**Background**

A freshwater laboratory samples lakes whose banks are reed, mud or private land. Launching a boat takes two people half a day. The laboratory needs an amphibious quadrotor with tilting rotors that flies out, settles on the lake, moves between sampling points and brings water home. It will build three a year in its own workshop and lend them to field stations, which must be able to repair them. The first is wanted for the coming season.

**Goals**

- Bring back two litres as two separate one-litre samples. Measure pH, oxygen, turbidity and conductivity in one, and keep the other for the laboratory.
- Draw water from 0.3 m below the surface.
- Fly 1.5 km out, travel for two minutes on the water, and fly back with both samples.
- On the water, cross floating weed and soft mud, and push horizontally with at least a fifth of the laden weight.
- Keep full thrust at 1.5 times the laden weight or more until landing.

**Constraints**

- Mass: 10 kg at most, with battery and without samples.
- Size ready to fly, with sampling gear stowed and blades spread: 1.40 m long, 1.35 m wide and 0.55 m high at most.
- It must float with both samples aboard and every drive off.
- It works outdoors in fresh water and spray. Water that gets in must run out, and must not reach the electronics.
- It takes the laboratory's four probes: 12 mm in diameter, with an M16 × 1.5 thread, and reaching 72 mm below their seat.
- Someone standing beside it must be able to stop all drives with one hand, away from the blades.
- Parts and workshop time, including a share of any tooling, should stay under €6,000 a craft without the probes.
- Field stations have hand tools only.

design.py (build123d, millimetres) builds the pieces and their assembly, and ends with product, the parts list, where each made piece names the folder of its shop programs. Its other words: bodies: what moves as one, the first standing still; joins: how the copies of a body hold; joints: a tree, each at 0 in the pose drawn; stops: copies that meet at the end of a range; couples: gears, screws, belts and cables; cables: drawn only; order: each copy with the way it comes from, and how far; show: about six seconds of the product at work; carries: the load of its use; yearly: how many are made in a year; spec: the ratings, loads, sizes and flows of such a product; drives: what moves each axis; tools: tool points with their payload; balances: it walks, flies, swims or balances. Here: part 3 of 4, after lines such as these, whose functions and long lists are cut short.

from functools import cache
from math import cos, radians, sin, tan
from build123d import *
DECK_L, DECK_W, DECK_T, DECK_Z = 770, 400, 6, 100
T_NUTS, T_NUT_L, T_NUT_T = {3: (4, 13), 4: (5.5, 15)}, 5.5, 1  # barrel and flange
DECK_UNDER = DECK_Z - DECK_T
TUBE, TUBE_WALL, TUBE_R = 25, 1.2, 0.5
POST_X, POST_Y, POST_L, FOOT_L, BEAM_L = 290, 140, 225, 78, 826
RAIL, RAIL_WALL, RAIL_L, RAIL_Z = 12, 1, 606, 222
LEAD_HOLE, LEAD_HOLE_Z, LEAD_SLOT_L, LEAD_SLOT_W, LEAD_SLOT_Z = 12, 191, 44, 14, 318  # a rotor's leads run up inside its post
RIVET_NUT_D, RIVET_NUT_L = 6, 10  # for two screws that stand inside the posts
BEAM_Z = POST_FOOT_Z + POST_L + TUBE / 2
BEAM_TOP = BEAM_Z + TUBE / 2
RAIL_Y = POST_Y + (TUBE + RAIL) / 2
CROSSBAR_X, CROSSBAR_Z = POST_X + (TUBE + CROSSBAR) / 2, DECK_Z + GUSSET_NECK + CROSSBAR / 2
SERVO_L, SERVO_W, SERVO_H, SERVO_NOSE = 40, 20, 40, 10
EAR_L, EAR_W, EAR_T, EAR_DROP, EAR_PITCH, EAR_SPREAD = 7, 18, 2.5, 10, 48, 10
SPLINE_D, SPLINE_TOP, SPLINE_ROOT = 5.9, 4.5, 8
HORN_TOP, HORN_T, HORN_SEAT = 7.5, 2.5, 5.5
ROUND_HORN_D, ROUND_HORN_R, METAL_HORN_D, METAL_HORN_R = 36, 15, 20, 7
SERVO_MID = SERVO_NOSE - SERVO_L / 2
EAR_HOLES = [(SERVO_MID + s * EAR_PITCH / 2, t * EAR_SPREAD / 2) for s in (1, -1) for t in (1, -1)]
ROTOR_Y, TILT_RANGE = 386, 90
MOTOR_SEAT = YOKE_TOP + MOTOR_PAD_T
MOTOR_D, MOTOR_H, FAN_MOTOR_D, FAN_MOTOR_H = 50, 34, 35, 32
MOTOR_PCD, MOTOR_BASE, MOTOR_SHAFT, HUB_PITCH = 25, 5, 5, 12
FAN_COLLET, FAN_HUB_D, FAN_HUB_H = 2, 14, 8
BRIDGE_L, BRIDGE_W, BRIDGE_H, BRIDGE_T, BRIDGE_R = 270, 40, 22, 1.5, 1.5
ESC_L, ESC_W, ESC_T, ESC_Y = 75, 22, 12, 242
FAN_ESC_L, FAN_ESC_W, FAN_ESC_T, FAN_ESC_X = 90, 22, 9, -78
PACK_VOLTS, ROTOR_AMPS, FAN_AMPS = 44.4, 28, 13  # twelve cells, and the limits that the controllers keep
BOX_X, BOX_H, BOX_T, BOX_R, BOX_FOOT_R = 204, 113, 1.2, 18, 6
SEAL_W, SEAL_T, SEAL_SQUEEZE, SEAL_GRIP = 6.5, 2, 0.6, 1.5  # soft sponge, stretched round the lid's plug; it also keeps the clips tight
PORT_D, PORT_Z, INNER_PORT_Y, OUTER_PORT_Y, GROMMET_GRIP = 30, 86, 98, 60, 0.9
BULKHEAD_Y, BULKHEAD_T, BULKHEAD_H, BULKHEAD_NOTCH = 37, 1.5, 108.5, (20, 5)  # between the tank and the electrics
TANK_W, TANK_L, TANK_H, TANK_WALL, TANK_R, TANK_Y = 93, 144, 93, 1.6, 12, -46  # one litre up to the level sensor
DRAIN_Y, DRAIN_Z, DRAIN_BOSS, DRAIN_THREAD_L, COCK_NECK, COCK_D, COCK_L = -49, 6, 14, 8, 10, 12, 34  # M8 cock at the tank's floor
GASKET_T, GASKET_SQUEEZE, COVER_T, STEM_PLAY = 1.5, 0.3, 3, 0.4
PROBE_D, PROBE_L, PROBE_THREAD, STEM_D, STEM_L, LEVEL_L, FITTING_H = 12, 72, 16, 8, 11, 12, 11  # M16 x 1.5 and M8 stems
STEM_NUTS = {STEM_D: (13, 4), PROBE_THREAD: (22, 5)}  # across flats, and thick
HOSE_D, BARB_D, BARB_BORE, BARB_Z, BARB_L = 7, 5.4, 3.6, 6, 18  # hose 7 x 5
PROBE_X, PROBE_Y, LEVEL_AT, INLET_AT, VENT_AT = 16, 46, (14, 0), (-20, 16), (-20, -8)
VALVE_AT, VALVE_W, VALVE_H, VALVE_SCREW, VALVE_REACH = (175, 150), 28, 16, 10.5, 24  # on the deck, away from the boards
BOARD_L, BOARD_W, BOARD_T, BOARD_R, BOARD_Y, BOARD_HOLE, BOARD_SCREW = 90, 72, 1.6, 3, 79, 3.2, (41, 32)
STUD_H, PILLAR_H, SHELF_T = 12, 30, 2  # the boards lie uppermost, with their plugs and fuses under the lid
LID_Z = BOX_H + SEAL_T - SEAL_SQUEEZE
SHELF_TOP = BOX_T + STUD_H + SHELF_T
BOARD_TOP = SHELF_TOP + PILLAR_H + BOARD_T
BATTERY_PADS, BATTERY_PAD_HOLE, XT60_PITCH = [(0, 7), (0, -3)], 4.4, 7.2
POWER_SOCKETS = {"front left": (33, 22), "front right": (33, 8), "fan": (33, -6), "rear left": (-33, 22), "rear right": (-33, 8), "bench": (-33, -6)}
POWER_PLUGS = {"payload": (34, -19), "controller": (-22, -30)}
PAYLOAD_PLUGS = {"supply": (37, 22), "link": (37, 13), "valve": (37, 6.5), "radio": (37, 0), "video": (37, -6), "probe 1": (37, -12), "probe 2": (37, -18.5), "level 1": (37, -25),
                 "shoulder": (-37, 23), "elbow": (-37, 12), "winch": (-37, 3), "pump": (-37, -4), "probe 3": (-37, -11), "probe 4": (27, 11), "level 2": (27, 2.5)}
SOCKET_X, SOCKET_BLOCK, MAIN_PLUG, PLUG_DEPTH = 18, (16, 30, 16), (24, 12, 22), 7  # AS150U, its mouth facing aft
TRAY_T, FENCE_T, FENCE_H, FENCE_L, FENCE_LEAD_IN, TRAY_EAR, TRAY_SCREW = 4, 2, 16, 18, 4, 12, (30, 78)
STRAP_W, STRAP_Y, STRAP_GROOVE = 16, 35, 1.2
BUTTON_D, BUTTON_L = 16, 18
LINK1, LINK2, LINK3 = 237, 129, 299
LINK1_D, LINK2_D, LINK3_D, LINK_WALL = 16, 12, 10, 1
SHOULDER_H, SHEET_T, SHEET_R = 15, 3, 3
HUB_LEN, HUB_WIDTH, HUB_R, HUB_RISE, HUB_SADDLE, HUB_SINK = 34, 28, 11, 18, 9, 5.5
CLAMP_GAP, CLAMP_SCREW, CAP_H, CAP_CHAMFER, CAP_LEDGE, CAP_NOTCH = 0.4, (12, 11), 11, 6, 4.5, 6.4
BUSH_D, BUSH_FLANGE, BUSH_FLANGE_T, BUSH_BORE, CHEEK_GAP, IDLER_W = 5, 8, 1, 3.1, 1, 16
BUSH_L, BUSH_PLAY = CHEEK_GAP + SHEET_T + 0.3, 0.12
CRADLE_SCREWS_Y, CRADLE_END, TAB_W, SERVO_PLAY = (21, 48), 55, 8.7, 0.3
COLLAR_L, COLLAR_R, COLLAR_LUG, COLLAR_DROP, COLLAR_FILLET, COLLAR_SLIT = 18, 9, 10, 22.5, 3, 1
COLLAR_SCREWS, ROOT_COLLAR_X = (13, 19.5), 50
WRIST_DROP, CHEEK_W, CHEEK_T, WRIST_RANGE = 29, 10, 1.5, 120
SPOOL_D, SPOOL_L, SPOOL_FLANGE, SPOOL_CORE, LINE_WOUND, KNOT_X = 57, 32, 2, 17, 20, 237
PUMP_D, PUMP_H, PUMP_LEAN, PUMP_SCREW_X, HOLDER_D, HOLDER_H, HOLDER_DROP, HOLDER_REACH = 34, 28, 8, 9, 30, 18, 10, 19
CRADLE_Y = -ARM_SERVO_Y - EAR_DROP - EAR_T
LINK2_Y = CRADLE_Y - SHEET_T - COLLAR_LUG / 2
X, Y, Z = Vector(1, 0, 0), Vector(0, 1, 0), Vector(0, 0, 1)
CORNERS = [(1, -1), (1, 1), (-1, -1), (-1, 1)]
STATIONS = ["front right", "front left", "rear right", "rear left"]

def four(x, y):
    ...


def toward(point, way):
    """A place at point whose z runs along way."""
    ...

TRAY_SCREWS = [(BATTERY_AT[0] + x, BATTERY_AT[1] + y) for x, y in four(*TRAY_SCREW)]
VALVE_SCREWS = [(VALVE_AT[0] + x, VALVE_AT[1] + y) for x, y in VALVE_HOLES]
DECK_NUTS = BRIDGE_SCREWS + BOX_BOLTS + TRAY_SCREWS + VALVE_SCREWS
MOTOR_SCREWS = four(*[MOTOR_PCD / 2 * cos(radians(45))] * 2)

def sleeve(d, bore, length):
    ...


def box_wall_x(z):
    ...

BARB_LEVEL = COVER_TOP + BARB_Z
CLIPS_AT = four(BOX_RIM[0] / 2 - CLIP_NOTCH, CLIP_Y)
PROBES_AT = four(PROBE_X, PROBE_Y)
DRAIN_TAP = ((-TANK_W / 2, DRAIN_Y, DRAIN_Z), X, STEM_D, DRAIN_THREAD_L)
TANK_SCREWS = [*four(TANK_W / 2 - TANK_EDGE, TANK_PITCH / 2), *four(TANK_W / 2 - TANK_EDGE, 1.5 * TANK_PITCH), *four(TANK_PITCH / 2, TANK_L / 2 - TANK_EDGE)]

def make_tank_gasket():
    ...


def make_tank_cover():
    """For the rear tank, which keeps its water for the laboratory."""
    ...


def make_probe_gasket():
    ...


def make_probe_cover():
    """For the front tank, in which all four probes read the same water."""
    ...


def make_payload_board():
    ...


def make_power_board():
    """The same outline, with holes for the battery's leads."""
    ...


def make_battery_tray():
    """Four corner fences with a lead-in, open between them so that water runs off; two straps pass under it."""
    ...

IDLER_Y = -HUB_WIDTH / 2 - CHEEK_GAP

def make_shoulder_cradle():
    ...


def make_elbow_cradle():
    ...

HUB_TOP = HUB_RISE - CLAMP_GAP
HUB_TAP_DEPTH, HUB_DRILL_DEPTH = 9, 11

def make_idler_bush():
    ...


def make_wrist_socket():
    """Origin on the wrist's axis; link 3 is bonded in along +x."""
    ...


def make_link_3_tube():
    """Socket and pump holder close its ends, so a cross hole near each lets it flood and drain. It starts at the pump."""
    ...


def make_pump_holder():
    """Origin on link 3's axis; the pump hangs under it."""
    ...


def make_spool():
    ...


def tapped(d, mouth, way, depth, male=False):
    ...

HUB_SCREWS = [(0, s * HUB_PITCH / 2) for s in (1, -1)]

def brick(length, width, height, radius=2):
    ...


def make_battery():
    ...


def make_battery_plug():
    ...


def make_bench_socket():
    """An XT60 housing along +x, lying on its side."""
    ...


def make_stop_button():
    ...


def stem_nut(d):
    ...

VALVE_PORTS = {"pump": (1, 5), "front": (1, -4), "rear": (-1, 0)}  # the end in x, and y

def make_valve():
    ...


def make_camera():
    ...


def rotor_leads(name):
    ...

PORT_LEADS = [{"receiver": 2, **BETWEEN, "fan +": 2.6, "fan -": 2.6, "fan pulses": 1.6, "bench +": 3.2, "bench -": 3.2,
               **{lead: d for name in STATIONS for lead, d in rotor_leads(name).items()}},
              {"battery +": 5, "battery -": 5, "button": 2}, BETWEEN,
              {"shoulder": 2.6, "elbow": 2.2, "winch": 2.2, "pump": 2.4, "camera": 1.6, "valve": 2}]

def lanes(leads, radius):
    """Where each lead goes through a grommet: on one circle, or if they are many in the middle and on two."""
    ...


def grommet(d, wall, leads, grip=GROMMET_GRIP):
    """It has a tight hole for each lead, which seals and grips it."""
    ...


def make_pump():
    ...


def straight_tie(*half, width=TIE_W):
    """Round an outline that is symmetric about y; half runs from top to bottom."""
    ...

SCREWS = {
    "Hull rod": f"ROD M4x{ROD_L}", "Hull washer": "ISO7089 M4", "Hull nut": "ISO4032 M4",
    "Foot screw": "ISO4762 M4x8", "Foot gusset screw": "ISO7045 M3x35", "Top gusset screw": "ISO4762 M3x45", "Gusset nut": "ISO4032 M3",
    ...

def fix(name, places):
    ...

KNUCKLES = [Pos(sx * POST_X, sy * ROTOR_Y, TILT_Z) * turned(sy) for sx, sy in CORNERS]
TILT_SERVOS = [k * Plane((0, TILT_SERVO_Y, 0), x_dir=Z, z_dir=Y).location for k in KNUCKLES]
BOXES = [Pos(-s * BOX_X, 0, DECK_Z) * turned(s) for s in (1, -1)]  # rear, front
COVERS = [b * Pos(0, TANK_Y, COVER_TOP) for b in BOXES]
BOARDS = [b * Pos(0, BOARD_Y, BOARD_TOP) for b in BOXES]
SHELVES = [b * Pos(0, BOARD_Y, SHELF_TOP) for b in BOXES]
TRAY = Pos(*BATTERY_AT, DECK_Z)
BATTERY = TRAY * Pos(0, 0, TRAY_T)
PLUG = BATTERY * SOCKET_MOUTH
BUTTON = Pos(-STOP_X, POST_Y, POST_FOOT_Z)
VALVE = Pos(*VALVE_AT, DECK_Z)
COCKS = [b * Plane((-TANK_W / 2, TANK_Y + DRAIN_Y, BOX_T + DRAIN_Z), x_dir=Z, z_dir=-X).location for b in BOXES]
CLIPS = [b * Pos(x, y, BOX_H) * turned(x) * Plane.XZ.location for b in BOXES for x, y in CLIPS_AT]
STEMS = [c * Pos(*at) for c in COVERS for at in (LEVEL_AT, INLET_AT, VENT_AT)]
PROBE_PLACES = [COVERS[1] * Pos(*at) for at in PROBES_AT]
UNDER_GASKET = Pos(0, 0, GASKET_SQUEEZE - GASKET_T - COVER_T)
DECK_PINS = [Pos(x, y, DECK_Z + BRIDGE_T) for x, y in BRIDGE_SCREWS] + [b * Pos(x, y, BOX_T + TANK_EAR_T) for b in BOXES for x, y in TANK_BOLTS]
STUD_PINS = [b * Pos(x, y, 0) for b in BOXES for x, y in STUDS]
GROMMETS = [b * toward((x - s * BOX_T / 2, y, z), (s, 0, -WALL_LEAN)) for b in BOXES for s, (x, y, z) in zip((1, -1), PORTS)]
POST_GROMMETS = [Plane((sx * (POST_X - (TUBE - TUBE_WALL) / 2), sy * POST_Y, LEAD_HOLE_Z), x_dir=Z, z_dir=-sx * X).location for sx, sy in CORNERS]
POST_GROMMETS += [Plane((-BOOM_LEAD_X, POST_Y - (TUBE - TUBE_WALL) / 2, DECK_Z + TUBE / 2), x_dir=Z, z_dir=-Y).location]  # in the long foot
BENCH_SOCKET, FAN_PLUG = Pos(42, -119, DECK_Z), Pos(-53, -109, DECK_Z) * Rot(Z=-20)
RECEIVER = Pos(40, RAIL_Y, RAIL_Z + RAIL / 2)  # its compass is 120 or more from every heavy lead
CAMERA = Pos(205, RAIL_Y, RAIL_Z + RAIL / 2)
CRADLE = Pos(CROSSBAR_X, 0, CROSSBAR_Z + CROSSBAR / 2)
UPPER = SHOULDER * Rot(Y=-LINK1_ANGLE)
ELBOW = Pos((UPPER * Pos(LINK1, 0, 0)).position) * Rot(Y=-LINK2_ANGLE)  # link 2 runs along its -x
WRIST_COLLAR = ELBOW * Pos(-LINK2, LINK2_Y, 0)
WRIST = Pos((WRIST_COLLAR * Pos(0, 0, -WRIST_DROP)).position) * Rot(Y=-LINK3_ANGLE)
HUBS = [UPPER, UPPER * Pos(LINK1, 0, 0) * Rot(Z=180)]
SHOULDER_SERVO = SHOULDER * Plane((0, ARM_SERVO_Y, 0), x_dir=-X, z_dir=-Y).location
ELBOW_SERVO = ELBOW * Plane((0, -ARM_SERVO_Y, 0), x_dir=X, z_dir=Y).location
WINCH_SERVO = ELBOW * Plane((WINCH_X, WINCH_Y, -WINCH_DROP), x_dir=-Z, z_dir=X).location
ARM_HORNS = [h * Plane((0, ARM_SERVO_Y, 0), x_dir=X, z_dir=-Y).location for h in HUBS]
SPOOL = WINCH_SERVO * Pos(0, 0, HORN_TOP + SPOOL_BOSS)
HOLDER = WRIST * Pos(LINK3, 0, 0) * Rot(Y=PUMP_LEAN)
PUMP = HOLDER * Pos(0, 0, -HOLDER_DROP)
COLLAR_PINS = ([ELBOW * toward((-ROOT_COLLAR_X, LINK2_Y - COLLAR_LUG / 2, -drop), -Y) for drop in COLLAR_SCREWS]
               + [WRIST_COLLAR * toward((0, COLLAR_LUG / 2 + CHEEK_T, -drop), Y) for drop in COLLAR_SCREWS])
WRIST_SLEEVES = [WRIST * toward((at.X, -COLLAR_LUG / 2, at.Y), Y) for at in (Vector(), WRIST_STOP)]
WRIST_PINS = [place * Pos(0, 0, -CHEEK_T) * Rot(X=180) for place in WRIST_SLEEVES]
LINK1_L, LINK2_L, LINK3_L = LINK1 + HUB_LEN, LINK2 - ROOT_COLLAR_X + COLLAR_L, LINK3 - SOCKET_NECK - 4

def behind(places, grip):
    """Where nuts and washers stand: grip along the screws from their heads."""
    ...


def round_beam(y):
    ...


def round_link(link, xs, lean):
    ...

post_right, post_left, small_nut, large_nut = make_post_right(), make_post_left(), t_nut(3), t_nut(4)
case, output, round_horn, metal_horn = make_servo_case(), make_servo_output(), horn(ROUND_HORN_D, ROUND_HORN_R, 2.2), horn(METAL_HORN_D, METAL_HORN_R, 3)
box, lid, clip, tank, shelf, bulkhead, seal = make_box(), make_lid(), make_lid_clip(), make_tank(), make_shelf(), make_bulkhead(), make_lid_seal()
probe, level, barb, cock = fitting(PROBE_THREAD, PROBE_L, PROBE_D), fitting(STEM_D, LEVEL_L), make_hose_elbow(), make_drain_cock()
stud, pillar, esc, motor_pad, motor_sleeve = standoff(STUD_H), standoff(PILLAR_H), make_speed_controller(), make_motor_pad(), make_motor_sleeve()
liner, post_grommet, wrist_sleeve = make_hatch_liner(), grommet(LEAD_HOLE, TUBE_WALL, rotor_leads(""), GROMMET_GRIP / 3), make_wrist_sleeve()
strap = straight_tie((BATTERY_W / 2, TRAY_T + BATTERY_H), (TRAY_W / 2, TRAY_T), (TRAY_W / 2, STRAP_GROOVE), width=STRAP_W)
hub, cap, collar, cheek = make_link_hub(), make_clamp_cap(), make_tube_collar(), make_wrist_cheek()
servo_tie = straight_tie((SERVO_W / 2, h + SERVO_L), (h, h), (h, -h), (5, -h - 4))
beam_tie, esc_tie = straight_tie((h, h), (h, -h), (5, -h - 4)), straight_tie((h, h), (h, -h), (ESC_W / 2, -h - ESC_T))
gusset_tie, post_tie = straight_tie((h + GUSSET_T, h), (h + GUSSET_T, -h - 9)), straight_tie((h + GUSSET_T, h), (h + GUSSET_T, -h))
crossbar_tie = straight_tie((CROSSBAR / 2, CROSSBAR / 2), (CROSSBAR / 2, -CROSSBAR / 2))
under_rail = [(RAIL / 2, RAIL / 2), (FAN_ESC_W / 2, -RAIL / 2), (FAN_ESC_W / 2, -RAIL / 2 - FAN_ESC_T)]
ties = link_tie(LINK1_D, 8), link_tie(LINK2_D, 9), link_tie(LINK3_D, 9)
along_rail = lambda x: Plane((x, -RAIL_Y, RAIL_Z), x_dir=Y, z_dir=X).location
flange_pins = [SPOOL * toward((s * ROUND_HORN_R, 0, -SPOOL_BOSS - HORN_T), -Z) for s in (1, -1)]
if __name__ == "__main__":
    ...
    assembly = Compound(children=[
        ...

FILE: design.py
        *fix("Fan motor screw", [Pos(x, y, DECK_Z + BRIDGE_T) for x, y in MOTOR_SCREWS]),  # Fan motor screw
        Pos(FAN_ESC_X, -RAIL_Y, RAIL_Z - RAIL / 2) * Rot(X=180) * brick(FAN_ESC_L, FAN_ESC_W, FAN_ESC_T, 3),  # Fan controller-1
        FAN_PLUG * brick(28, 8, 4, 1),  # Fan plug-1
        *fix("Deck screw", DECK_PINS),  # Deck screw
        *[Pos(x, y, DECK_UNDER) * small_nut for x, y in DECK_NUTS],  # Deck T-nut

        *[b * box for b in BOXES],  # Box
        *[b * Plane.XZ.offset(-BULKHEAD_Y - BULKHEAD_T).location * bulkhead for b in BOXES],  # Bulkhead
        *[b * Pos(0, 0, BOX_H - SEAL_SQUEEZE / 2) * seal for b in BOXES],  # Lid seal
        *[b * Pos(0, 0, LID_Z) * lid for b in BOXES],  # Lid
        *[place * clip for place in CLIPS],  # Lid clip
        GROMMETS[0] * grommet(PORT_D, BOX_T, PORT_LEADS[0]),  # Power grommet-1
        GROMMETS[1] * grommet(PORT_D, BOX_T, PORT_LEADS[1]),  # Battery grommet-1
        GROMMETS[2] * grommet(PORT_D, BOX_T, PORT_LEADS[2]),  # Link grommet-1
        GROMMETS[3] * grommet(PORT_D, BOX_T, PORT_LEADS[3]),  # Arm grommet-1
        *[b * Pos(0, TANK_Y, BOX_T) * tank for b in BOXES],  # Tank
        *[place * cock for place in COCKS],  # Drain cock
        COVERS[0] * Pos(0, 0, GASKET_SQUEEZE / 2 - GASKET_T - COVER_T) * make_tank_gasket(),  # Tank gasket-1
        COVERS[1] * Pos(0, 0, GASKET_SQUEEZE / 2 - GASKET_T - COVER_T) * make_probe_gasket(),  # Probe gasket-1
        COVERS[0] * Pos(0, 0, -COVER_T) * make_tank_cover(),  # Tank cover-1

        COVERS[1] * Pos(0, 0, -COVER_T) * make_probe_cover(),  # Probe cover-1
        *fix("Cover screw", [c * Pos(x, y, 0) for c in COVERS for x, y in TANK_SCREWS]),  # Cover screw
        PROBE_PLACES[0] * probe,  # pH probe-1
        PROBE_PLACES[1] * probe,  # Oxygen probe-1
        PROBE_PLACES[2] * probe,  # Turbidity probe-1
        PROBE_PLACES[3] * probe,  # Conductivity probe-1
        *[place * UNDER_GASKET * stem_nut(PROBE_THREAD) for place in PROBE_PLACES],  # Probe nut
        *[c * Pos(*LEVEL_AT) * level for c in COVERS],  # Level sensor
        *[c * Pos(*INLET_AT) * barb for c in COVERS],  # Inlet elbow
        *[c * Pos(*VENT_AT) * barb for c in COVERS],  # Vent elbow
        *[place * UNDER_GASKET * stem_nut(STEM_D) for place in STEMS],  # Stem nut
        *[p * Pos(0, 0, BOX_T) * stud for p in STUD_PINS],  # Shelf standoff
        *[s * Pos(0, 0, -SHELF_T) * shelf for s in SHELVES],  # Shelf
        *[p * Pos(0, 0, SHELF_TOP) * pillar for p in STUD_PINS],  # Board standoff
        BOARDS[0] * Pos(0, 0, -BOARD_T) * make_power_board(),  # Power board-1
        BOARDS[1] * Pos(0, 0, -BOARD_T) * make_payload_board(),  # Payload board-1
        *fix("Board screw", [p * Pos(0, 0, BOARD_TOP) for p in STUD_PINS]),  # Board screw
        SHELVES[0] * Pos(10, 0, 0) * brick(46, 40, 14),  # Flight controller-1
        SHELVES[0] * Pos(-30, 0, 0) * brick(24, 28, 7),  # Control radio-1
        SHELVES[1] * Pos(16, 8, 0) * brick(32, 25, 7),  # Data radio-1
        SHELVES[1] * Pos(16, -19, 0) * brick(32, 22, 8),  # Video transmitter-1
        RECEIVER * brick(26, 26, 9),  # Position receiver-1
        CAMERA * make_camera(),  # Camera-1
        VALVE * make_valve(),  # Valve-1
        *fix("Valve screw", [Pos(x, y, DECK_Z + VALVE_H) for x, y in VALVE_SCREWS]),  # Valve screw

        TRAY * make_battery_tray(),  # Battery tray-1
        *fix("Tray screw", [Pos(x, y, DECK_Z + TRAY_T) for x, y in TRAY_SCREWS]),  # Tray screw
        BATTERY * make_battery(),  # Battery-1
        *[TRAY * Plane.XZ.offset(s * STRAP_Y).location * strap for s in (1, -1)],  # Battery strap
        PLUG * make_battery_plug(),  # Battery plug-1
        BUTTON * make_stop_button(),  # Stop button-1
        BUTTON * Pos(0, 0, -TUBE_WALL) * stem_nut(BUTTON_D),  # Button nut-1
        BENCH_SOCKET * make_bench_socket(),  # Bench socket-1

        CRADLE * make_shoulder_cradle(),  # Shoulder cradle-1
        *fix("Cradle screw", [CRADLE * toward((0, y, -TUBE_WALL), -Z) for y in CRADLE_SCREWS_Y]),  # Cradle screw
        SHOULDER_SERVO * case,  # Shoulder servo-1
        ARM_HORNS[0] * output,  # Shoulder servo output-1
        ELBOW_SERVO * case,  # Elbow servo-1
        ARM_HORNS[1] * output,  # Elbow servo output-1
        WINCH_SERVO * case,  # Winch servo-1
        WINCH_SERVO * output,  # Winch servo output-1
        *fix("Ear screw", [SHOULDER_SERVO * toward((x, y, -EAR_DROP - EAR_T), -Z) for x, y in EAR_HOLES]),  # Ear screw
        *fix("Ear screw", [s * Pos(x, y, -EAR_DROP) for s in (ELBOW_SERVO, WINCH_SERVO) for x, y in EAR_HOLES]),  # Ear screw
        *[place * metal_horn for place in ARM_HORNS],  # Metal horn
        *[place * hub for place in HUBS],  # Link hub
        *fix("Hub screw", [place * toward((s * METAL_HORN_R, HUB_SINK - HUB_WIDTH / 2, 0), -Y) for place in HUBS for s in (1, -1)]),  # Hub screw
        UPPER * toward((0, -HUB_WIDTH / 2 - BUSH_L, 0), -Y) * make_idler_bush(),  # Idler bush-1
        *fix("Idler screw", [UPPER * toward((0, -HUB_WIDTH / 2 - BUSH_L - BUSH_FLANGE_T, 0), -Y)]),  # Idler screw
        UPPER * toward((-HUB_LEN / 2, 0, HUB_RISE), X) * sleeve(LINK1_D, LINK1_D - 2 * LINK_WALL, LINK1_L),  # Link 1 tube-1
        *[place * Pos(0, 0, HUB_RISE) * cap for place in HUBS],  # Clamp cap
        *fix("Cap screw", [place * Pos(x, y, HUB_RISE + CAP_LEDGE) for place in HUBS for x, y in four(*CLAMP_SCREW)]),  # Cap screw
        ELBOW * Plane.XZ.offset(-CRADLE_Y).location * make_elbow_cradle(),  # Elbow cradle-1
        ELBOW * Pos(-ROOT_COLLAR_X, LINK2_Y, 0) * collar,  # Root collar-1
        WRIST_COLLAR * collar,  # Wrist collar-1
        WRIST_COLLAR * toward((-COLLAR_L / 2, 0, 0), X) * sleeve(LINK2_D, LINK2_D - 2 * LINK_WALL, LINK2_L),  # Link 2 tube-1
        *fix("Collar screw", COLLAR_PINS),  # Collar screw
        *fix("Collar nut", behind(COLLAR_PINS[:2], COLLAR_LUG + SHEET_T) + behind(COLLAR_PINS[2:], COLLAR_LUG + 2 * CHEEK_T)),  # Collar nut
        *[WRIST_COLLAR * Plane.XZ.offset(y).location * cheek for y in (COLLAR_LUG / 2, -COLLAR_LUG / 2 - CHEEK_T)],  # Wrist cheek
        *[place * wrist_sleeve for place in WRIST_SLEEVES],  # Wrist sleeve
        *fix("Wrist bolt", WRIST_PINS),  # Wrist bolt
        *fix("Wrist nut", behind(WRIST_PINS, COLLAR_LUG + 2 * CHEEK_T)),  # Wrist nut
        WRIST * make_wrist_socket(),  # Wrist socket-1
        WRIST * toward((LINK3, 0, 0), -X) * make_link_3_tube(),  # Link 3 tube-1
        HOLDER * make_pump_holder(),  # Pump holder-1
        PUMP * make_pump(),  # Pump-1
        *fix("Pump screw", [PUMP * Pos(0, s * PUMP_SCREW_X, HOLDER_H - 3) for s in (1, -1)]),  # Pump screw
        SPOOL * make_spool(),  # Spool-1
        SPOOL * Pos(0, 0, SPOOL_FLANGE) * sleeve(LINE_WOUND, SPOOL_CORE, SPOOL_L - 2 * SPOOL_FLANGE),  # Wound line-1
        *fix("Spool screw", [SPOOL * Pos(0, 0, SPOOL_L)]),  # Spool screw
        *fix("Flange screw", flange_pins),  # Flange screw

        *[place * servo_tie for y in (ROTOR_Y - 68, ROTOR_Y - 56) for place in round_beam(y)],  # Servo tie
        *[place * beam_tie for place in round_beam(298)],  # Beam tie
        *[place * esc_tie for place in round_beam(ESC_Y)],  # Controller tie
        *[place * gusset_tie for place in round_beam(POST_Y + 19)],  # Gusset tie
        *[Pos(POST_X, s * POST_Y, CROSSBAR_Z + 12) * Rot(Z=90) * post_tie for s in (-1, 1)],  # Post tie
        *[Plane((CROSSBAR_X, y, CROSSBAR_Z), x_dir=X, z_dir=-Y).location * crossbar_tie for y in (-POST_Y - 19, POST_Y + 19, IDLER_Y - 10)],  # Crossbar tie
        *[along_rail(x) * straight_tie(*under_rail) for x in (FAN_ESC_X, -8)],  # Rail tie
        along_rail(202) * straight_tie((RAIL / 2, RAIL / 2), (RAIL / 2, -RAIL / 2 - 5), width=16),  # Rail strap-1
        *[place * ties[0] for place in round_link(UPPER * Pos(0, 0, HUB_RISE), (32, 176), 150)],  # Link 1 tie
        *[place * ties[1] for place in round_link(WRIST_COLLAR, (22,), -70)],  # Link 2 tie
        *[place * ties[2] for place in round_link(WRIST, (34, 108, 252), -30)],  # Link 3 tie
        WINCH_SERVO * Pos(SERVO_MID, 0, -25) * Rot(Z=90) * straight_tie((SERVO_W / 2, SERVO_L / 2), (SERVO_W / 2, -SERVO_L / 2)),  # Winch tie-1
    ])


# ================================================================ Cables

def spot(place, x=0, y=0, z=0):
    return (place * Pos(x, y, z)).position


def cable(d, colour, *points):
    """Points are places on the frame, or (body, place)."""
    stops = [(p[0], Vector(p[1])) if isinstance(p, tuple) and isinstance(p[0], str) else ("frame", Vector(p)) for p in points]
    legs = [(b[1] - a[1]).normalized() for a, b in zip(stops, stops[1:])]
    ways = [legs[0], *[(a + b).normalized() for a, b in zip(legs, legs[1:])], legs[-1]]
    return {"d": d, "finish": colour, "through": [[body, list(at), list(way)] for (body, at), way in zip(stops, ways)]}


def shifted(points, by):
    return [Vector(p) + Vector(by) for p in points]


def port(k, lead):
    """Outward through a box's grommet."""
    at = lanes(PORT_LEADS[k], PORT_D / 2)[lead]
    return [spot(GROMMETS[k], at.X, at.Y, reach) for reach in (-12, 0, 9)]


def beside(k, lead):
    """A lead's place in the bundle that leaves a port."""
    return (port(k, lead)[1] - GROMMETS[k].position) / 2


def from_board(box, at, x=0):
    """Up from a pad, or from the pin of a plug that is x from its middle."""
    return [spot(BOARDS[box], at[0] + x, at[1], z) for z in (0, 26)]


def from_socket(name, pole):
    """Plus is the inner pin."""
    at = POWER_SOCKETS[name]
    return from_board(0, at, -pole * XT60_PITCH / 2 * (1 if at[0] > 0 else -1))


def from_shelf(box, x, y):
    """From a unit's end, up round the board's edge."""
    edge = BOARD_L / 2 + 4
    return [spot(SHELVES[box], x, y, 4), *[spot(SHELVES[box], edge if x > 0 else -edge, y, z) for z in (14, PILLAR_H + 12)]]


def from_controller(k):
    return from_shelf(0, 33, 4 * k - 14)


RED, BLACK, ORANGE, WHITE = "#b8282c rubber", "black rubber", "#d8602a plastic", "#e8e4e4 plastic"
POLES = [(1, " +", RED), (-1, " -", BLACK)]
TO_RAIL = [(-126, 90, 168), (-112, 40, 140), (-75, -90, 170)]
TO_POSTS = [TO_RAIL + [(-8, -160, 202), (100, -159, 209), (202, -159, 210), (246, -150, 194)],
            [(-122, 108, 160), (-85, 114, 114), (-20, 118, 109), (90, 124, 109), (140, 175, 110), (205, 174, 116), (240, 150, 176)],
            TO_RAIL + [(-84, -140, 196), (-130, -160, 192), (-190, -160, 204), (-246, -150, 194)],
            [(-124, 112, 182), (-150, 150, 184), (-205, 152, 188), (-246, 147, 191)]]


def to_beam(k, lead):
    """From the rear box to a post, up inside it, and out of its slot to the underside of the beam."""
    (sx, sy), name = CORNERS[k], STATIONS[k]
    at, x = lanes(rotor_leads(""), LEAD_HOLE / 2)[lead], sx * POST_X
    side = 1.5 * at.Y
    return [*port(0, name + lead), *shifted(TO_POSTS[k], beside(0, name + lead)), *[spot(POST_GROMMETS[k], at.X, at.Y, reach) for reach in (12, 0, -6)],
            *[(x - sx * 7, sy * POST_Y + sx * side, z) for z in (RAIL_Z - 10, RAIL_Z + 30)], (x + side, sy * (POST_Y + 7), LEAD_SLOT_Z - 16),
            (x + side, sy * (POST_Y + TUBE / 2), LEAD_SLOT_Z + at.X), (x + side, sy * (POST_Y + 40), BEAM_Z - TUBE + at.X)]


def station_cables(k):
    (sx, sy), name, knuckle, tilt = CORNERS[k], STATIONS[k], KNUCKLES[k], "tilt " + STATIONS[k]
    x, under = sx * POST_X, BEAM_Z - TUBE / 2
    socket = lambda end, across, drop=0: (x + across, sy * (ESC_Y + end * ESC_L / 2), under - ESC_T / 2 - drop)
    phases = [cable(2.6, BLACK, (tilt, spot(knuckle, 3 * i, MOTOR_D / 2, MOTOR_SEAT + 2.5)), (tilt, spot(knuckle, 5 * i, 37, MOTOR_SEAT - 6)),
                    spot(knuckle, 12 * i, 46 - 5 * i * i, -18), spot(knuckle, 5 * i, 34, -66 - 5 * i), spot(knuckle, 4 * i, -5, -66),
                    (x + 3 * i, sy * 335, under - 2.2), (x + 3 * i, sy * 294, under - 2.2), socket(1, 5 * i)) for i in (-1, 0, 1)]
    coil = [(x + turn / 120 - 4, sy * (277 + 11 * sin(radians(turn))), under - 26 + 11 * cos(radians(turn))) for turn in range(0, 721, 90)]  # the spare length
    servo = spot(TILT_SERVOS[k], 4, 0, -SERVO_H)
    return phases + [
        *[cable(3.2, colour, *from_socket(name, pole), *to_beam(k, lead), socket(-1, -5 * pole)) for pole, lead, colour in POLES],
        cable(2, BLACK, *from_controller(k), *to_beam(k, " pulses"), *[(x - 4, sy * y, under - ESC_T - 3) for y in (205, 260)], *coil, (x + 2, sy * 289, under - 12), socket(1, 2, 3)),
        cable(2, ORANGE, socket(1, -7, 3), (x - 14, sy * 292, under - 12), (x - 20, sy * 300, under), (x - 17, sy * 304, BEAM_TOP + 6), servo - Y * sy * 8, servo)]


def battery_cable(pole, lead, colour):
    """Side by side from the plug, round to the rear box."""
    loop = [spot(PLUG, -5 * pole, 0, MAIN_PLUG[2]), spot(PLUG, -5 * pole, 0, MAIN_PLUG[2] + 8), (-342 + 4 * pole, 30, 166), (-322 + 2 * pole, 57 - 4 * pole, 174)]
    return cable(5, colour, *from_board(0, BATTERY_PADS[pole < 0]), *port(1, "battery" + lead), *loop[::-1])


def bench_cable(pole, lead, colour):
    way = shifted(TO_RAIL + [(-14, -152, 202), (14, -150, 166), (4, -132, 124)], beside(0, "bench" + lead))
    return cable(3.2, colour, *from_socket("bench", pole), *port(0, "bench" + lead), *way, *[spot(BENCH_SOCKET, x, pole * XT60_PITCH / 2, 4) for x in (-22, -12)])


def between_boxes(lead):
    way = [(-126, 88, 172), (-100, 20, 172), (-30, -118, 196), (80, -138, 200), (124, -112, 190)]
    return [*port(0, lead), *shifted(way, beside(0, lead)), *port(2, lead)[::-1]]


def to_arm(lead):
    return [*port(3, lead), Vector(282, -44, 198) + beside(3, lead)]


def along_link_1(place):
    """Over the shoulder and along the tube; place is where it lies round the tube."""
    y, z = place
    return [(292, y - 24, 212 + z / 4), ("link 1", spot(UPPER, 6, y - 4, HUB_RISE + 19)),
            *[("link 1", spot(UPPER, x, y, HUB_RISE + z)) for x in (40, 70, 146, 176)], ("link 1", spot(UPPER, LINK1 - 10, y - 6, HUB_RISE + z + 8))]


def to_pump(place, side):
    """On round the elbow, under link 2 and round the wrist."""
    link2, link3 = (lambda *p: ("link 2", spot(ELBOW, *p))), (lambda *p: ("link 3", spot(WRIST, *p)))
    return [*along_link_1(place), ("link 1", spot(UPPER, LINK1 + 36, side - 4, HUB_RISE + 22 + side)), link2(52 + side, -19, -10), link2(30, -20, -30 - side),
            link2(-2, -22, -30 - side), link2(-50, -24, -18 - side), link2(-78, LINK2_Y - 5, -10 - side), link2(22 - LINK2, LINK2_Y - 10, -3 - side), link2(5 - LINK2, LINK2_Y - 14, -17 - side),
            link3(10, -13, -4 - side), link3(36, -5, -8 - side), link3(72, -6, -17 - side), link3(108, -5, -8 - side), link3(200, -6, -22 - side), link3(252, -5, -8 - side)]


def sensor_cable(box, at, plug):
    """Over the bulkhead, through its notch."""
    lane = 2.5 * list(PAYLOAD_PLUGS).index(plug) - 24
    notch = [spot(BOXES[box], lane / 1.5, BULKHEAD_Y + y, BULKHEAD_H - 2) for y in (-8, 0, 8)]
    head = [spot(COVERS[box], at[0], y, FITTING_H + z) for y, z in ((at[1], 0), (at[1] + 5, 1.2), (at[1] + 9, 1.2), (PROBE_Y + 14, 1.2))]
    return cable(1.6, BLACK, *head, *notch, *([] if box else between_boxes("level")), *from_board(1, PAYLOAD_PLUGS[plug])[::-1])


def fan_phase(i):
    return cable(2.2, BLACK, (FAN_ESC_X + FAN_ESC_L / 2, -RAIL_Y + 4 * i, 211), (-20, -150 + 3 * i, 200), (-22 + 3 * i, -80, 150), (-8 + 3 * i, -34, 118),
                 (3 * i, -28, 98), (3 * i, -FAN_MOTOR_D / 2, DECK_Z - 2.5))


def to_fan_controller(lead, across):
    return [*port(0, "fan" + lead), *shifted([(-130, 80, 160), (-128, -40, 140), (-132, -120, 170), (-139, -152, 202)], (across, 0, 0)),
            (FAN_ESC_X - FAN_ESC_L / 2, -RAIL_Y + 2 * across, 211)]


def from_elbow(box, at):
    """A hose, straight out through the box's outer wall: none passes the electrics."""
    return [spot(BOXES[box], x, TANK_Y + at[1], BARB_LEVEL) for x in (at[0] - BARB_L, -box_wall_x(BARB_LEVEL), -box_wall_x(BARB_LEVEL) - 6)]


def vent_hose(box):
    """Air and slop leave a tank by this, onto the deck."""
    return cable(HOSE_D, HOSE, *from_elbow(box, VENT_AT), *[spot(BOXES[box], *at) for at in ((-76, -76, 92), (-68, -108, 55), (-60, -112, 6))])


def from_valve(name):
    end, y = VALVE_PORTS[name]
    return [spot(VALVE, end * (VALVE_REACH + reach), y, VALVE_H / 2) for reach in (0, 12)]


HOSE = "#dcdcd8 plastic"
servo_lead = lambda place, *way: [*[("link 2", spot(ELBOW, *p)) for p in way], ("link 2", spot(place, SERVO_NOSE, 0, 4 - SERVO_H))]
LINE_FROM, LINE_TO = spot(SPOOL, LINE_WOUND / 2, 0, SPOOL_L - 8), spot(WRIST, KNOT_X, 0, LINK3_D / 2)

# Supply rails
#   44.4 V (50.4 charged), 26 A hovering empty, 35 A with full tanks, 127 A peak: one 12S pack, which cuts off a short circuit, by one anti-spark plug and 10 AWG to the power board.
#     That plug is at the stern, in between the rear blade circles: pulled, it leaves nothing live. On the board each branch has its own blade fuse and keyed socket.
#     Four 40 A controllers drive the rotors (28 A each at most, from 30 A fuses) and a 20 A controller the fan (13 A, from a 20 A fuse), each rotor's on a 14 AWG pair and the fan's on a thinner one, and all through three phase leads.
#     Supply and phase leads plug in at the controllers too. The capped bench socket, on a 30 A fuse, feeds the craft in the workshop.
#     The controllers' pulse leads come from the flight controller. The latching stop button at the stern is on its safety input, and cuts all five drives.
#     In flight they are never cut, except by the pilot's kill switch: if the radio is lost the craft flies home and lands, and at low voltage it lands under power where it is.
#   6 V, 4 x 5 A: each rotor's controller feeds the tilt servo beside it (3.2 A at stall), and passes its pulses on.
#   5 V, 5 A, fused, from the power board: flight controller, position receiver and control radio, by the controller's loom.
#   44.4 V, 1.8 A on a 5 A fuse, to the payload board, which makes
#     6 V, 2 x 5 A: shoulder servo (4.5 A at stall); elbow and winch servos (3.2 and 1.5 A; the winch's feedback, which gives the depth, is in its lead);
#     12 V, 2 A: pump and valve through a transistor each, video transmitter and camera on one loom, whose five-pin plug is unlike the sensors' three-pin ones, and the microcontroller;
#     5 V, 0.5 A, from the 12 V by a regulator of its own: four probes, two level sensors and the data radio. The serial link to the flight controller carries no supply, and has a plug of a smaller series.
CABLES = [
    *[c for k in range(4) for c in station_cables(k)],
    *[make(*pole) for make in (battery_cable, bench_cable) for pole in POLES],
    *[fan_phase(i) for i in (-1, 0, 1)],
    *[cable(2.6, colour, *from_socket("fan", pole), *to_fan_controller(lead, 2 * pole)) for pole, lead, colour in POLES],
    cable(1.6, ORANGE, *from_controller(4), *port(0, "fan pulses"), (-126, 70, 150), (-120, -12, 134), (-108, -66, 112), *[spot(FAN_PLUG, x, 0, 2) for x in (-30, -14)]),
    cable(1.6, ORANGE, *[spot(FAN_PLUG, x, 0, 2) for x in (14, 24)], (-24, -116, 122), (-50, -112, 150), (-100, -116, 140), *to_fan_controller(" pulses", 0)[-3:]),
    *[cable(2, colour, *from_board(0, POWER_PLUGS["payload"], -2 * pole), *between_boxes("payload" + lead), *from_board(1, PAYLOAD_PLUGS["supply"], -2 * pole)[::-1])
      for pole, lead, colour in POLES],
    cable(1.6, WHITE, *from_controller(5), *between_boxes("link"), *from_board(1, PAYLOAD_PLUGS["link"])[::-1]),
    cable(2, BLACK, *from_controller(6), *port(0, "receiver"), (-120, 112, 196), (-104, 142, 226), (-70, RAIL_Y, 230), (-40, RAIL_Y, 229.5), (10, RAIL_Y, 230), spot(RECEIVER, -13, 0, 4)),
    cable(2, BLACK, *from_controller(7), spot(BOARDS[0], 0, 0, 50), *port(1, "button"), (-290, 84, 160), (-310, 96, 112), (-340, 97, 108),
          *[spot(POST_GROMMETS[4], at.X, at.Y, reach) for at in [lanes(rotor_leads(""), LEAD_HOLE / 2)[" pulses"]] for reach in (12, 0, -6)],
          (-372, POST_Y, 110), (-400, POST_Y, 109), (-570, POST_Y, 105), spot(BUTTON, 20, 0, -21), spot(BUTTON, 6, 0, -20.8), spot(BUTTON, 0, 0, -BUTTON_L)),
    cable(3, BLACK, spot(SHELVES[0], -13, -17, 7), *from_shelf(0, -28, -21), *from_board(0, POWER_PLUGS["controller"])[::-1]),
    cable(2, BLACK, spot(SHELVES[0], -24, 0, 7), spot(SHELVES[0], -18, 0, 20), spot(SHELVES[0], -6, 0, 14)),
    *[cable(2, BLACK, *from_shelf(1, 32, y), *from_board(1, PAYLOAD_PLUGS[plug])[::-1]) for y, plug in ((8, "radio"), (-19, "video"))],
    cable(2, BLACK, *from_board(1, PAYLOAD_PLUGS["valve"]), *port(3, "valve"), (280, -30, 176), (272, 90, 176), (256, 142, 168), spot(VALVE, 10, 0, 54), spot(VALVE, 0, 0, 38)),
    cable(1.6, BLACK, *from_board(1, PAYLOAD_PLUGS["video"]), *port(3, "camera"), (284, -10, 200), (281, 100, 222), (235, 144, 240), (186, 152, 240), spot(CAMERA, -7, 0, 7)),
    *[sensor_cable(1, at, f"probe {k + 1}") for k, at in enumerate(PROBES_AT)], *[sensor_cable(box, LEVEL_AT, f"level {box + 1}") for box in (0, 1)],
    cable(2.6, ORANGE, *from_board(1, PAYLOAD_PLUGS["shoulder"]), *port(3, "shoulder"), (276, -36, 160), (274, 10, 140), (282, 56, 152), spot(SHOULDER_SERVO, 17, 0, 4 - SERVO_H), spot(SHOULDER_SERVO, SERVO_NOSE, 0, 4 - SERVO_H)),
    cable(2.2, ORANGE, *from_board(1, PAYLOAD_PLUGS["elbow"]), *to_arm("elbow"), *along_link_1((-1, 10)), ("link 1", spot(UPPER, LINK1 + 2, -20, HUB_RISE + 24)),
          *servo_lead(ELBOW_SERVO, (20, -46, 26), (13, -57, 12), (12.5, -57.5, 3))),
    cable(2.2, RED, *from_board(1, PAYLOAD_PLUGS["winch"]), *to_arm("winch"), *along_link_1((-3, 12)), ("link 1", spot(UPPER, LINK1 + 6, -20, HUB_RISE + 27)),
          *servo_lead(WINCH_SERVO, (24, -46, 26), (19, -64, 10), (17, -65, -30), (19, -56, -41), (19, -50, -37))),
    cable(2.4, BLACK, *from_board(1, PAYLOAD_PLUGS["pump"]), *to_arm("pump"), *to_pump((2, 10), -3), ("link 3", spot(PUMP, -30, -4, -16)), ("link 3", spot(PUMP, -PUMP_D / 2, 0, -20))),
    *[vent_hose(box) for box in (0, 1)],
    cable(HOSE_D, HOSE, *from_valve("pump"), (244, 150, 146), (268, 118, 182), (272, 30, 184), (276, -16, 194), *to_pump((6, 11), 1), ("link 3", spot(PUMP, -PUMP_D / 2 - 10, 0, -7))),
    cable(HOSE_D, HOSE, *from_valve("front"), (240, 142, 150), (268, 112, 196), (286, 70, 202), (286, 40, 204), *from_elbow(1, INLET_AT)[::-1]),
    cable(HOSE_D, HOSE, *from_valve("rear"), (80, 178, 104), (-90, 180, 104), (-215, 146, 126), (-274, 108, 160), (-284, 60, 168), (-290, 14, 184), (-290, -18, 200), *from_elbow(0, INLET_AT)[::-1]),
    # The line is knotted behind its hole in the spool's flange, wound in under load to the servo's end of travel, and then hitched and glued to link 3 in this pose.
    # Past 70 degrees of the wrist it runs over the spool's rim; it is drawn straight
    cable(1.5, "#55554f fabric", ("spool", LINE_FROM), ("link 3", LINE_TO)),
]


# ================================================================ Product

def copies(name, first, count=1):
    return [f"{name}-{k}" for k in range(first, first + count)]


def share(name, k, each):
    """The copies of station or group k."""
    return copies(name, k * each + 1, each)


def put(names, way, travel=40):
    return {"put": names, "from": list(way), "travel": travel}


def axis(place):
    return Plane(place).z_dir


def one_by_one(name, places, first=1, travel=50, way=1):
    """Each along its own axis."""
    return [put([f"{name}-{first + k}"], axis(place) * way, travel) for k, place in enumerate(places)]


def tied(name, count):
    return {"put": copies(name, 1, count), "in_place": "tied"}


def made(folder, material, finish):
    return {"folder": folder, "material": material, "finish": finish}


def unit(name, grams, finish, threads=(), **more):
    return {"bought": name, "grams": grams, "finish": finish, **({"threads": list(threads)} if threads else {}), **more}


def servo(piece, name, grams):
    return {piece: unit(name, grams - 2, "#2a2c33 plastic"), piece + " output": unit(name, 2, "brass", [tapped(3, (0, 0, SPLINE_TOP), -Z, 8)])}


ALU, SHEET_ALU, BARE = "aluminium 6061-T6", "aluminium 5052-H32", "aluminium"
YELLOW, CREAM, TEAL, MILKY, PURPLE, DARK = "#c4a416", "#ecdcb4 plastic", "#1a7098 fabric", "#e0e0ea plastic", "#6a1c86 anodised aluminium", "#24222c anodised aluminium"
MOTOR = f"brushless outrunner motor 4216, 210 rpm/V, {PACK_VOLTS} V 17 A, {ROTOR_AMPS} A for 15 s, class H winding, N45SH magnets"
FAN_MOTOR = f"brushless outrunner motor 2814, 400 rpm/V, {PACK_VOLTS} V {FAN_AMPS} A"
BEARING = "BEARING 624"
MOTOR_TAPS = [tapped(3, (x, y, 0), Z, MOTOR_BASE) for x, y in MOTOR_SCREWS]
TIES = {"Servo tie": 8, "Beam tie": 4, "Controller tie": 4, "Gusset tie": 4, "Post tie": 2, "Crossbar tie": 3, "Rail tie": 2,
        "Link 1 tie": 2, "Link 2 tie": 1, "Link 3 tie": 3, "Winch tie": 1}
BLOCKS = ["Knuckle block B-1", "Knuckle block A-1", "Knuckle block A-2", "Knuckle block B-2"]
PROPELLERS = ["Propeller CCW-1", "Propeller CW-1", "Propeller CW-2", "Propeller CCW-2"]
PROBES = ["pH probe-1", "Oxygen probe-1", "Turbidity probe-1", "Conductivity probe-1"]
SHELVED = [["Flight controller-1", "Control radio-1"], ["Data radio-1", "Video transmitter-1"]]
BOX_GROMMETS = ["Power grommet", "Battery grommet", "Link grommet", "Arm grommet"]
POSTS = ["Post right-1", "Post left-1", "Post left-2", "Post right-2"]
stem = lambda d, length: [tapped(d, (0, 0, 0), -Z, length, male=True)]
PLEATS = {"Pleat left-1": (2, 1), "Pleat left-2": (1, 2), "Pleat right-1": (1, 1), "Pleat right-2": (2, 2)}  # its side and end panel

PIECES = {
    "Deck": made("deck", "plywood", "#ece4ea paint"),
    "Core": made("core", "foam", "#9a9c98 foam"), "Float": made("float", "foam", "#9a9c98 foam"),  # rigid polyurethane
    "Bottom plate": made("bottom_plate", "plywood", "#ece4ea paint"), "Skid": made("skid", "spruce", "spruce"),

    "Skirt side": made("skirt_side", "fabric", TEAL), "Skirt end": made("skirt_end", "fabric", TEAL),  # urethane-coated nylon
    "Hatch liner": made("hatch_liner", "fabric", TEAL), "Pleat left": made("pleat_left", "fabric", TEAL), "Pleat right": made("pleat_right", "fabric", TEAL),
    "Foot": made("foot", ALU, BARE), "Long foot": made("long_foot", ALU, BARE), "Post right": made("post_right", ALU, BARE), "Post left": made("post_left", ALU, BARE), "Beam": made("beam", ALU, BARE),
    "Rail": made("rail", ALU, BARE), "Rail spacer": made("rail_spacer", ALU, BARE), "Crossbar": made("crossbar", ALU, BARE),
    "Gusset": made("gusset", "phenolic laminate", YELLOW + " plastic"),
    "Knuckle block A": made("knuckle_block_a", "ABS", CREAM), "Knuckle block B": made("knuckle_block_b", "ABS", CREAM),
    "Yoke": made("yoke", "ABS", CREAM), "Pivot spacer": made("pivot_spacer", ALU, BARE),
    "Motor pad": made("motor_pad", "phenolic laminate", "#b88a4a plastic"), "Motor sleeve": made("motor_sleeve", ALU, BARE),
    "Fan bridge": made("fan_bridge", SHEET_ALU, YELLOW + " paint"),
    "Box": made("box", "PP", MILKY), "Lid": made("lid", "PP", MILKY), "Lid clip": made("lid_clip", "PETG", MILKY),
    "Bulkhead": made("bulkhead", "PP", MILKY), "Lid seal": made("lid_seal", "foam", "#e0e0e4 foam"),  # closed-cell EPDM sponge
    "Tank": {**made("tank", "PETG", "white plastic"), "threads": [tapped(STEM_D, *DRAIN_TAP[:2], DRAIN_THREAD_L)]},
    "Tank gasket": made("tank_gasket", "silicone", "white rubber"), "Probe gasket": made("probe_gasket", "silicone", "white rubber"),
    "Tank cover": made("tank_cover", "acrylic", "clear"), "Probe cover": made("probe_cover", "acrylic", "clear"),
    "Shelf": made("shelf", "phenolic laminate", YELLOW + " plastic"), "Battery tray": made("battery_tray", "PETG", "white plastic"),
    "Power board": made("power_board", "FR4", "green"), "Payload board": made("payload_board", "FR4", "green"),
    "Shoulder cradle": made("shoulder_cradle", SHEET_ALU, DARK), "Elbow cradle": made("elbow_cradle", SHEET_ALU, DARK),
    "Link hub": made("link_hub", ALU, DARK), "Clamp cap": made("clamp_cap", ALU, PURPLE),
    "Root collar": made("tube_collar", ALU, DARK), "Wrist collar": made("tube_collar", ALU, PURPLE),
    "Idler bush": made("idler_bush", "brass C360", "brass"), "Wrist sleeve": made("wrist_sleeve", "brass C360", "brass"),
    "Wrist cheek": made("wrist_cheek", SHEET_ALU, "white paint"), "Spool": made("spool", "acetal (POM)", "#dededa plastic"),
    "Wrist socket": made("wrist_socket", ALU, DARK), "Pump holder": made("pump_holder", "ABS", "#2a2630 plastic"),

    **{piece: {"bought": name, "finish": "stainless steel"} for piece, name in SCREWS.items()},
    "Block insert": {"bought": SCREWS["Block insert"]},
    "Propeller screw": {"bought": SCREWS["Propeller screw"], "finish": "blackened steel"},
    "Bearing outer ring": {"bought": BEARING}, "Bearing inner ring": {"bought": BEARING},
    "Motor stator": unit(MOTOR, 84, DARK, MOTOR_TAPS), "Motor winding": unit(MOTOR, 42, "copper"), "Motor bearing": unit(MOTOR, 2, "steel"),
    "Motor bell": unit(MOTOR, 75, DARK, [tapped(3, (x, y, MOTOR_H), -Z, 5) for x, y in HUB_SCREWS]),
    "Fan stator": unit(FAN_MOTOR, 38, DARK, MOTOR_TAPS), "Fan winding": unit(FAN_MOTOR, 20, "copper"), "Fan bearing": unit(FAN_MOTOR, 2, "steel"),
    "Fan bell": unit(FAN_MOTOR, 42, "#401424 paint", [tapped(5, (0, 0, FAN_MOTOR_H + FAN_COLLET + FAN_HUB_H + 9), -Z, 12, male=True)]),
    "Propeller CCW": unit("carbon-reinforced folding propeller 17 x 6 inch, anticlockwise, for 8500 rpm", 32, "#44464c plastic"),
    "Propeller CW": unit("carbon-reinforced folding propeller 17 x 6 inch, clockwise, for 8500 rpm", 32, "#44464c plastic"),
    "Fan propeller": unit("carbon-fibre propeller 8 x 4.5 inch", 9, "black plastic"),
    **servo("Tilt servo", "waterproof standard servo 6 V, 25 kg cm", 60),
    **servo("Shoulder servo", "waterproof standard servo 6 V, 35 kg cm", 62),
    **servo("Elbow servo", "waterproof standard servo 6 V, 25 kg cm", 60),
    **servo("Winch servo", "waterproof six-turn winch servo 6 V, 10 kg cm, with position feedback", 55),
    "Round horn": unit("round servo horn 36 mm, 25 teeth", 3, "black plastic", material="PA6-GF30"),
    "Metal horn": unit("round aluminium servo horn 20 mm, 25 teeth", 3, DARK, [tapped(3, (s * METAL_HORN_R, 0, HORN_TOP), -Z, HORN_T) for s in (1, -1)], material=ALU),
    "Speed controller": unit("waterproof brushless speed controller 52 V 40 A, with a current limit, a 6 V 5 A servo supply and sealed sockets for supply and motor", 44, "#2a2628 plastic"),
    "Fan controller": unit("waterproof brushless speed controller 52 V 20 A, with a current limit and sealed sockets for supply and motor", 28, "#2a4a8a plastic"),
    "Fan plug": unit("pair of three-pin servo plugs", 1, "black plastic"),
    "Battery": unit(f"splash-proof lithium-polymer pack 12S {PACK_VOLTS} V 4500 mAh 30C with sealed AS150U socket, short-circuit protection and thermistor", 1280, "#303238 plastic"),
    "Battery plug": unit("AS150U anti-spark plug", 14, "black plastic"),
    "Battery strap": unit("hook-and-loop battery strap 16 mm with buckle", 4, "black fabric", material="fabric"),
    "Bench socket": unit("XT60 socket with cap", 6, "#dca428 plastic"),
    "Stop button": unit("sealed latching stop button 16 mm", 9, "#c0281e plastic", stem(BUTTON_D, STEM_L)),
    "Flight controller": unit("flight controller 5 V 2 W with damped inertial sensors", 30, "black plastic"),
    "Position receiver": unit("sealed satellite receiver and compass 5 V", 14, "#c8b898 plastic"),
    "Control radio": unit("control and telemetry radio 5 V", 8, "black plastic"),
    "Data radio": unit("wireless data module 5 V", 7, "#2a4a8a plastic"),
    "Video transmitter": unit("video transmitter 12 V 2 W with overlay", 10, "black plastic"),
    "Camera": unit("waterproof micro video camera 12 V", 5, "black plastic"),
    "Valve": unit("sealed direct-acting three-way solenoid valve 12 V 3 W, 3 mm seat", 48, "white plastic"),
    **{name[:-2]: unit(name[:-2] + " 12 mm, M16 x 1.5, with amplifier, 5 V", 18, "#303848 plastic", stem(PROBE_THREAD, STEM_L)) for name in PROBES},
    "Level sensor": unit("optical level sensor M8, 5 V", 5, "white plastic", stem(STEM_D, STEM_L)),
    **{piece: unit("barbed bulkhead elbow M8 for hose of 5 mm bore", 2, "white plastic", stem(STEM_D, STEM_L)) for piece in ("Inlet elbow", "Vent elbow")},
    "Drain cock": unit("plastic drain cock M8 with sealing ring, for hose of 5 mm bore", 4, "white plastic", stem(STEM_D, DRAIN_THREAD_L - 1)),
    **{piece: unit(f"thin nylon nut M{d}", d / 10, "white plastic", [tapped(d, (0, 0, 0), -Z, STEM_NUTS[d][1])], material="PA6")
       for piece, d in (("Stem nut", STEM_D), ("Probe nut", PROBE_THREAD), ("Button nut", BUTTON_D))},
    **{piece: unit(f"split sealing grommet for a {PORT_D} mm hole and {len(leads)} leads", 4, "#d8d8dc rubber", material="silicone") for piece, leads in zip(BOX_GROMMETS, PORT_LEADS)},
    "Post grommet": unit(f"split grommet for a {LEAD_HOLE} mm hole and 3 leads", 0.6, "black rubber", material="silicone"),
    **{piece: unit(f"hexagon standoff M3 x {length}, male and female", 2, BARE, [tapped(3, (0, 0, length), -Z, 8), tapped(3, (0, 0, 0), -Z, 6, male=True)])
       for piece, length in (("Shelf standoff", STUD_H), ("Board standoff", PILLAR_H))},
    **{piece: unit(f"four-prong T-nut M{d}", d / 2, "zinc steel", [tapped(d, (0, 0, T_NUT_L), -Z, T_NUT_L + T_NUT_T)]) for piece, d in (("Deck T-nut", 3), ("Foot T-nut", 4), ("Hull T-nut", 4))},
    "Rivet nut": unit("blind rivet nut M4, flush head", 1, BARE, [tapped(4, (0, 0, 0), Z, RIVET_NUT_L)]),
    "Link 1 tube": unit("carbon-fibre tube 16 x 14, cut to length", 20, "#1e1c22 plastic"),
    "Link 2 tube": unit("carbon-fibre tube 12 x 10, cut to length", 5, "#1e1c22 plastic"),
    "Link 3 tube": unit("carbon-fibre tube 10 x 8, cut to length and cross-drilled", 13, "#1e1c22 plastic"),
    "Pump": unit("submersible pump 12 V 4 W, 240 l/h", 42, "#2a2630 plastic", [tapped(3, (0, s * PUMP_SCREW_X, 0), -Z, 8) for s in (1, -1)]),
    "Wound line": unit("braided line 1.5 mm", 2, "#2c2838 fabric", material="fabric"),
    **{piece: unit("cable tie 3 mm", 0.5, "#f0ece4 plastic", material="PA6", flexible=True) for piece in TIES},
    "Rail strap": unit("hook-and-loop cable strap 16 mm", 1, "black fabric", material="fabric"),
}
PIECES["Link hub"]["threads"] = [tapped(3, (x, y, HUB_TOP), -Z, HUB_TAP_DEPTH) for x, y in four(*CLAMP_SCREW)] + [tapped(3, (0, -HUB_WIDTH / 2, 0), Y, HUB_TAP_DEPTH)]

BODIES = {"frame": ["Deck-1"]}
for k, name in enumerate(STATIONS):
    BODIES["tilt " + name] = [c for piece, each in (("Yoke", 1), ("Pivot bolt", 1), ("Pivot washer", 1), ("Pivot nut", 1), ("Pivot spacer", 1), ("Bearing inner ring", 2),
                                                    ("Tilt servo output", 1), ("Round horn", 1), ("Horn screw", 1), ("Yoke screw", 2), ("Yoke nut", 2), ("Motor stator", 1),
                                                    ("Motor winding", 1), ("Motor bearing", 2), ("Motor screw", 4), ("Motor sleeve", 4), ("Motor pad", 1)) for c in share(piece, k, each)]
    BODIES["rotor " + name] = [f"Motor bell-{k + 1}", PROPELLERS[k], *share("Propeller screw", k, 2)]
BODIES.update({
    "fan": ["Fan bell-1", "Fan propeller-1", "Fan washer-1", "Fan nut-1"],
    "link 1": ["Shoulder servo output-1", "Elbow servo output-1", "Idler bush-1", "Idler screw-1", "Link 1 tube-1", *copies("Horn screw", 5, 2), *copies("Metal horn", 1, 2),
               *copies("Link hub", 1, 2), *copies("Hub screw", 1, 4), *copies("Clamp cap", 1, 2), *copies("Cap screw", 1, 8), *copies("Link 1 tie", 1, 2)],
    "link 2": ["Elbow cradle-1", "Elbow servo-1", "Winch servo-1", "Root collar-1", "Wrist collar-1", "Link 2 tube-1",
               *copies("Wrist sleeve", 1, 2), *copies("Wrist bolt", 1, 2), *copies("Wrist nut", 1, 2),
               "Link 2 tie-1", "Winch tie-1", *copies("Ear screw", 5, 8), *copies("Collar screw", 1, 4), *copies("Collar nut", 1, 4), *copies("Wrist cheek", 1, 2)],
    "spool": ["Winch servo output-1", "Round horn-5", "Spool-1", "Wound line-1", "Spool screw-1", *copies("Flange screw", 1, 2)],
    "link 3": ["Wrist socket-1", "Link 3 tube-1", "Pump holder-1", "Pump-1", *copies("Pump screw", 1, 2), *copies("Link 3 tie", 1, 3)],
})

beam_of = lambda k: f"Beam-{k % 4 // 2 + 1}"
JOINS = [
    ["Core-1", "Deck-1", "glue"],
    *[["Float-1", other, "glue"] for other in ("Core-1", "Bottom plate-1")],  # a closed bead round each air cell
    *[[c, "Core-1", "glue"] for c in copies("Hatch liner", 1, 2)],
    *[[c, "Deck-1", "press"] for c in copies("Foot T-nut", 1, 8) + copies("Deck T-nut", 1, len(DECK_NUTS))],  # their prongs, which bite the wood, aren't drawn
    *[[c, "Bottom plate-1", "press"] for c in copies("Hull T-nut", 1, 12)],  # flat, so that they don't chafe the bag
    *[[c, "Crossbar-1", "crimp"] for c in copies("Rivet nut", 1, 2)],  # the bulge behind the wall isn't drawn
    *[[f"Skid-{k}", "Bottom plate-1", "glue"] for k in (1, 2)],
    *[[f"Skirt {panel}-{k}", plate, "glue"] for panel in ("side", "end") for k in (1, 2) for plate in ("Deck-1", "Bottom plate-1")],
    *[[f"Skirt side-{i}", f"Skirt end-{k}", "sew"] for i in (1, 2) for k in (1, 2)],
    *[[pleat, panel, "sew"] for pleat, (i, k) in PLEATS.items() for panel in (f"Skirt side-{i}", f"Skirt end-{k}")],
    *[[c, BLOCKS[k], "press"] for k in range(4) for c in share("Bearing outer ring", k, 2)],
    *[[c, BLOCKS[k], "press"] for k in range(4) for c in share("Block insert", k, 2)],  # knurled, and melted in
    # A horn slides onto 25 teeth, and its centre screw keeps it there
    *[[f"Round horn-{k + 1}", f"Tilt servo output-{k + 1}", "press"] for k in range(4)],
    ["Round horn-5", "Winch servo output-1", "press"], ["Metal horn-1", "Shoulder servo output-1", "press"], ["Metal horn-2", "Elbow servo output-1", "press"],
    *[[f"Servo tie-{k + 1}", other, "tie"] for k in range(8) for other in (beam_of(k), f"Tilt servo-{k % 4 + 1}")],
    *[[f"Controller tie-{k + 1}", other, "tie"] for k in range(4) for other in (beam_of(k), f"Speed controller-{k + 1}")],
    *[[f"Beam tie-{k + 1}", beam_of(k), "tie"] for k in range(4)],
    *[[f"Gusset tie-{k + 1}", c, "tie"] for k in range(4) for c in share("Gusset", 4 + k, 2)],
    ["Post tie-1", "Post right-1", "tie"], ["Post tie-2", "Post left-1", "tie"],
    *[[c, "Crossbar-1", "tie"] for c in copies("Crossbar tie", 1, 3)],
    *[[c, "Rail-1", "tie"] for c in ("Rail tie-1", "Rail tie-2", "Rail strap-1")], ["Rail tie-1", "Fan controller-1", "tie"],
    *[[c, f"Link {k} tube-1", "tie"] for k in (1, 2, 3) for c in copies(f"Link {k} tie", 1, TIES[f"Link {k} tie"])],
    ["Winch tie-1", "Winch servo-1", "tie"], ["Wound line-1", "Spool-1", "linked"],
    *[[piece + "-1", f"Box-{k // 2 + 1}", "snap"] for k, piece in enumerate(BOX_GROMMETS)],
    *[[f"Post grommet-{k + 1}", c, "snap"] for k, c in enumerate(POSTS + ["Long foot-1"])],
    *[[f"Bulkhead-{k}", f"Box-{k}", "weld"] for k in (1, 2)],  # with hot air and a rod, on both sides
    *[[f"Lid seal-{k}", f"Lid-{k}", "press"] for k in (1, 2)],
    *[[c, f"Lid-{k + 1}", "snap"] for k in (0, 1) for c in share("Lid clip", k, len(CLIPS_AT))],
    *[[c, f"Shelf-{k + 1}", "glue"] for k in (0, 1) for c in SHELVED[k]],  # double-sided foam tape, which peels off
    *[[c, "Rail-2", "glue"] for c in ("Camera-1", "Position receiver-1")], *[[c, "Deck-1", "glue"] for c in ("Bench socket-1", "Fan plug-1")],  # the same tape
    *[[c, other, "tie"] for c in copies("Battery strap", 1, 2) for other in ("Battery-1", "Battery tray-1")],
    ["Battery plug-1", "Battery-1", "press"],  # it goes in and out by hand
    *[[c, "Link 1 tube-1", "clamp"] for c in copies("Clamp cap", 1, 2)],
    *[[c, "Link 2 tube-1", "clamp"] for c in ("Root collar-1", "Wrist collar-1")],
    *[[c, "Link 3 tube-1", "glue"] for c in ("Wrist socket-1", "Pump holder-1")],
]


def hinge(name, on, moves, place, way, span=None):
    return {"name": name, "type": "hinge", "on": on, "moves": moves, "at": list(place.position), "axis": list(way), **({"range": span} if span else {})}


SPIN = (1, -1, -1, 1)
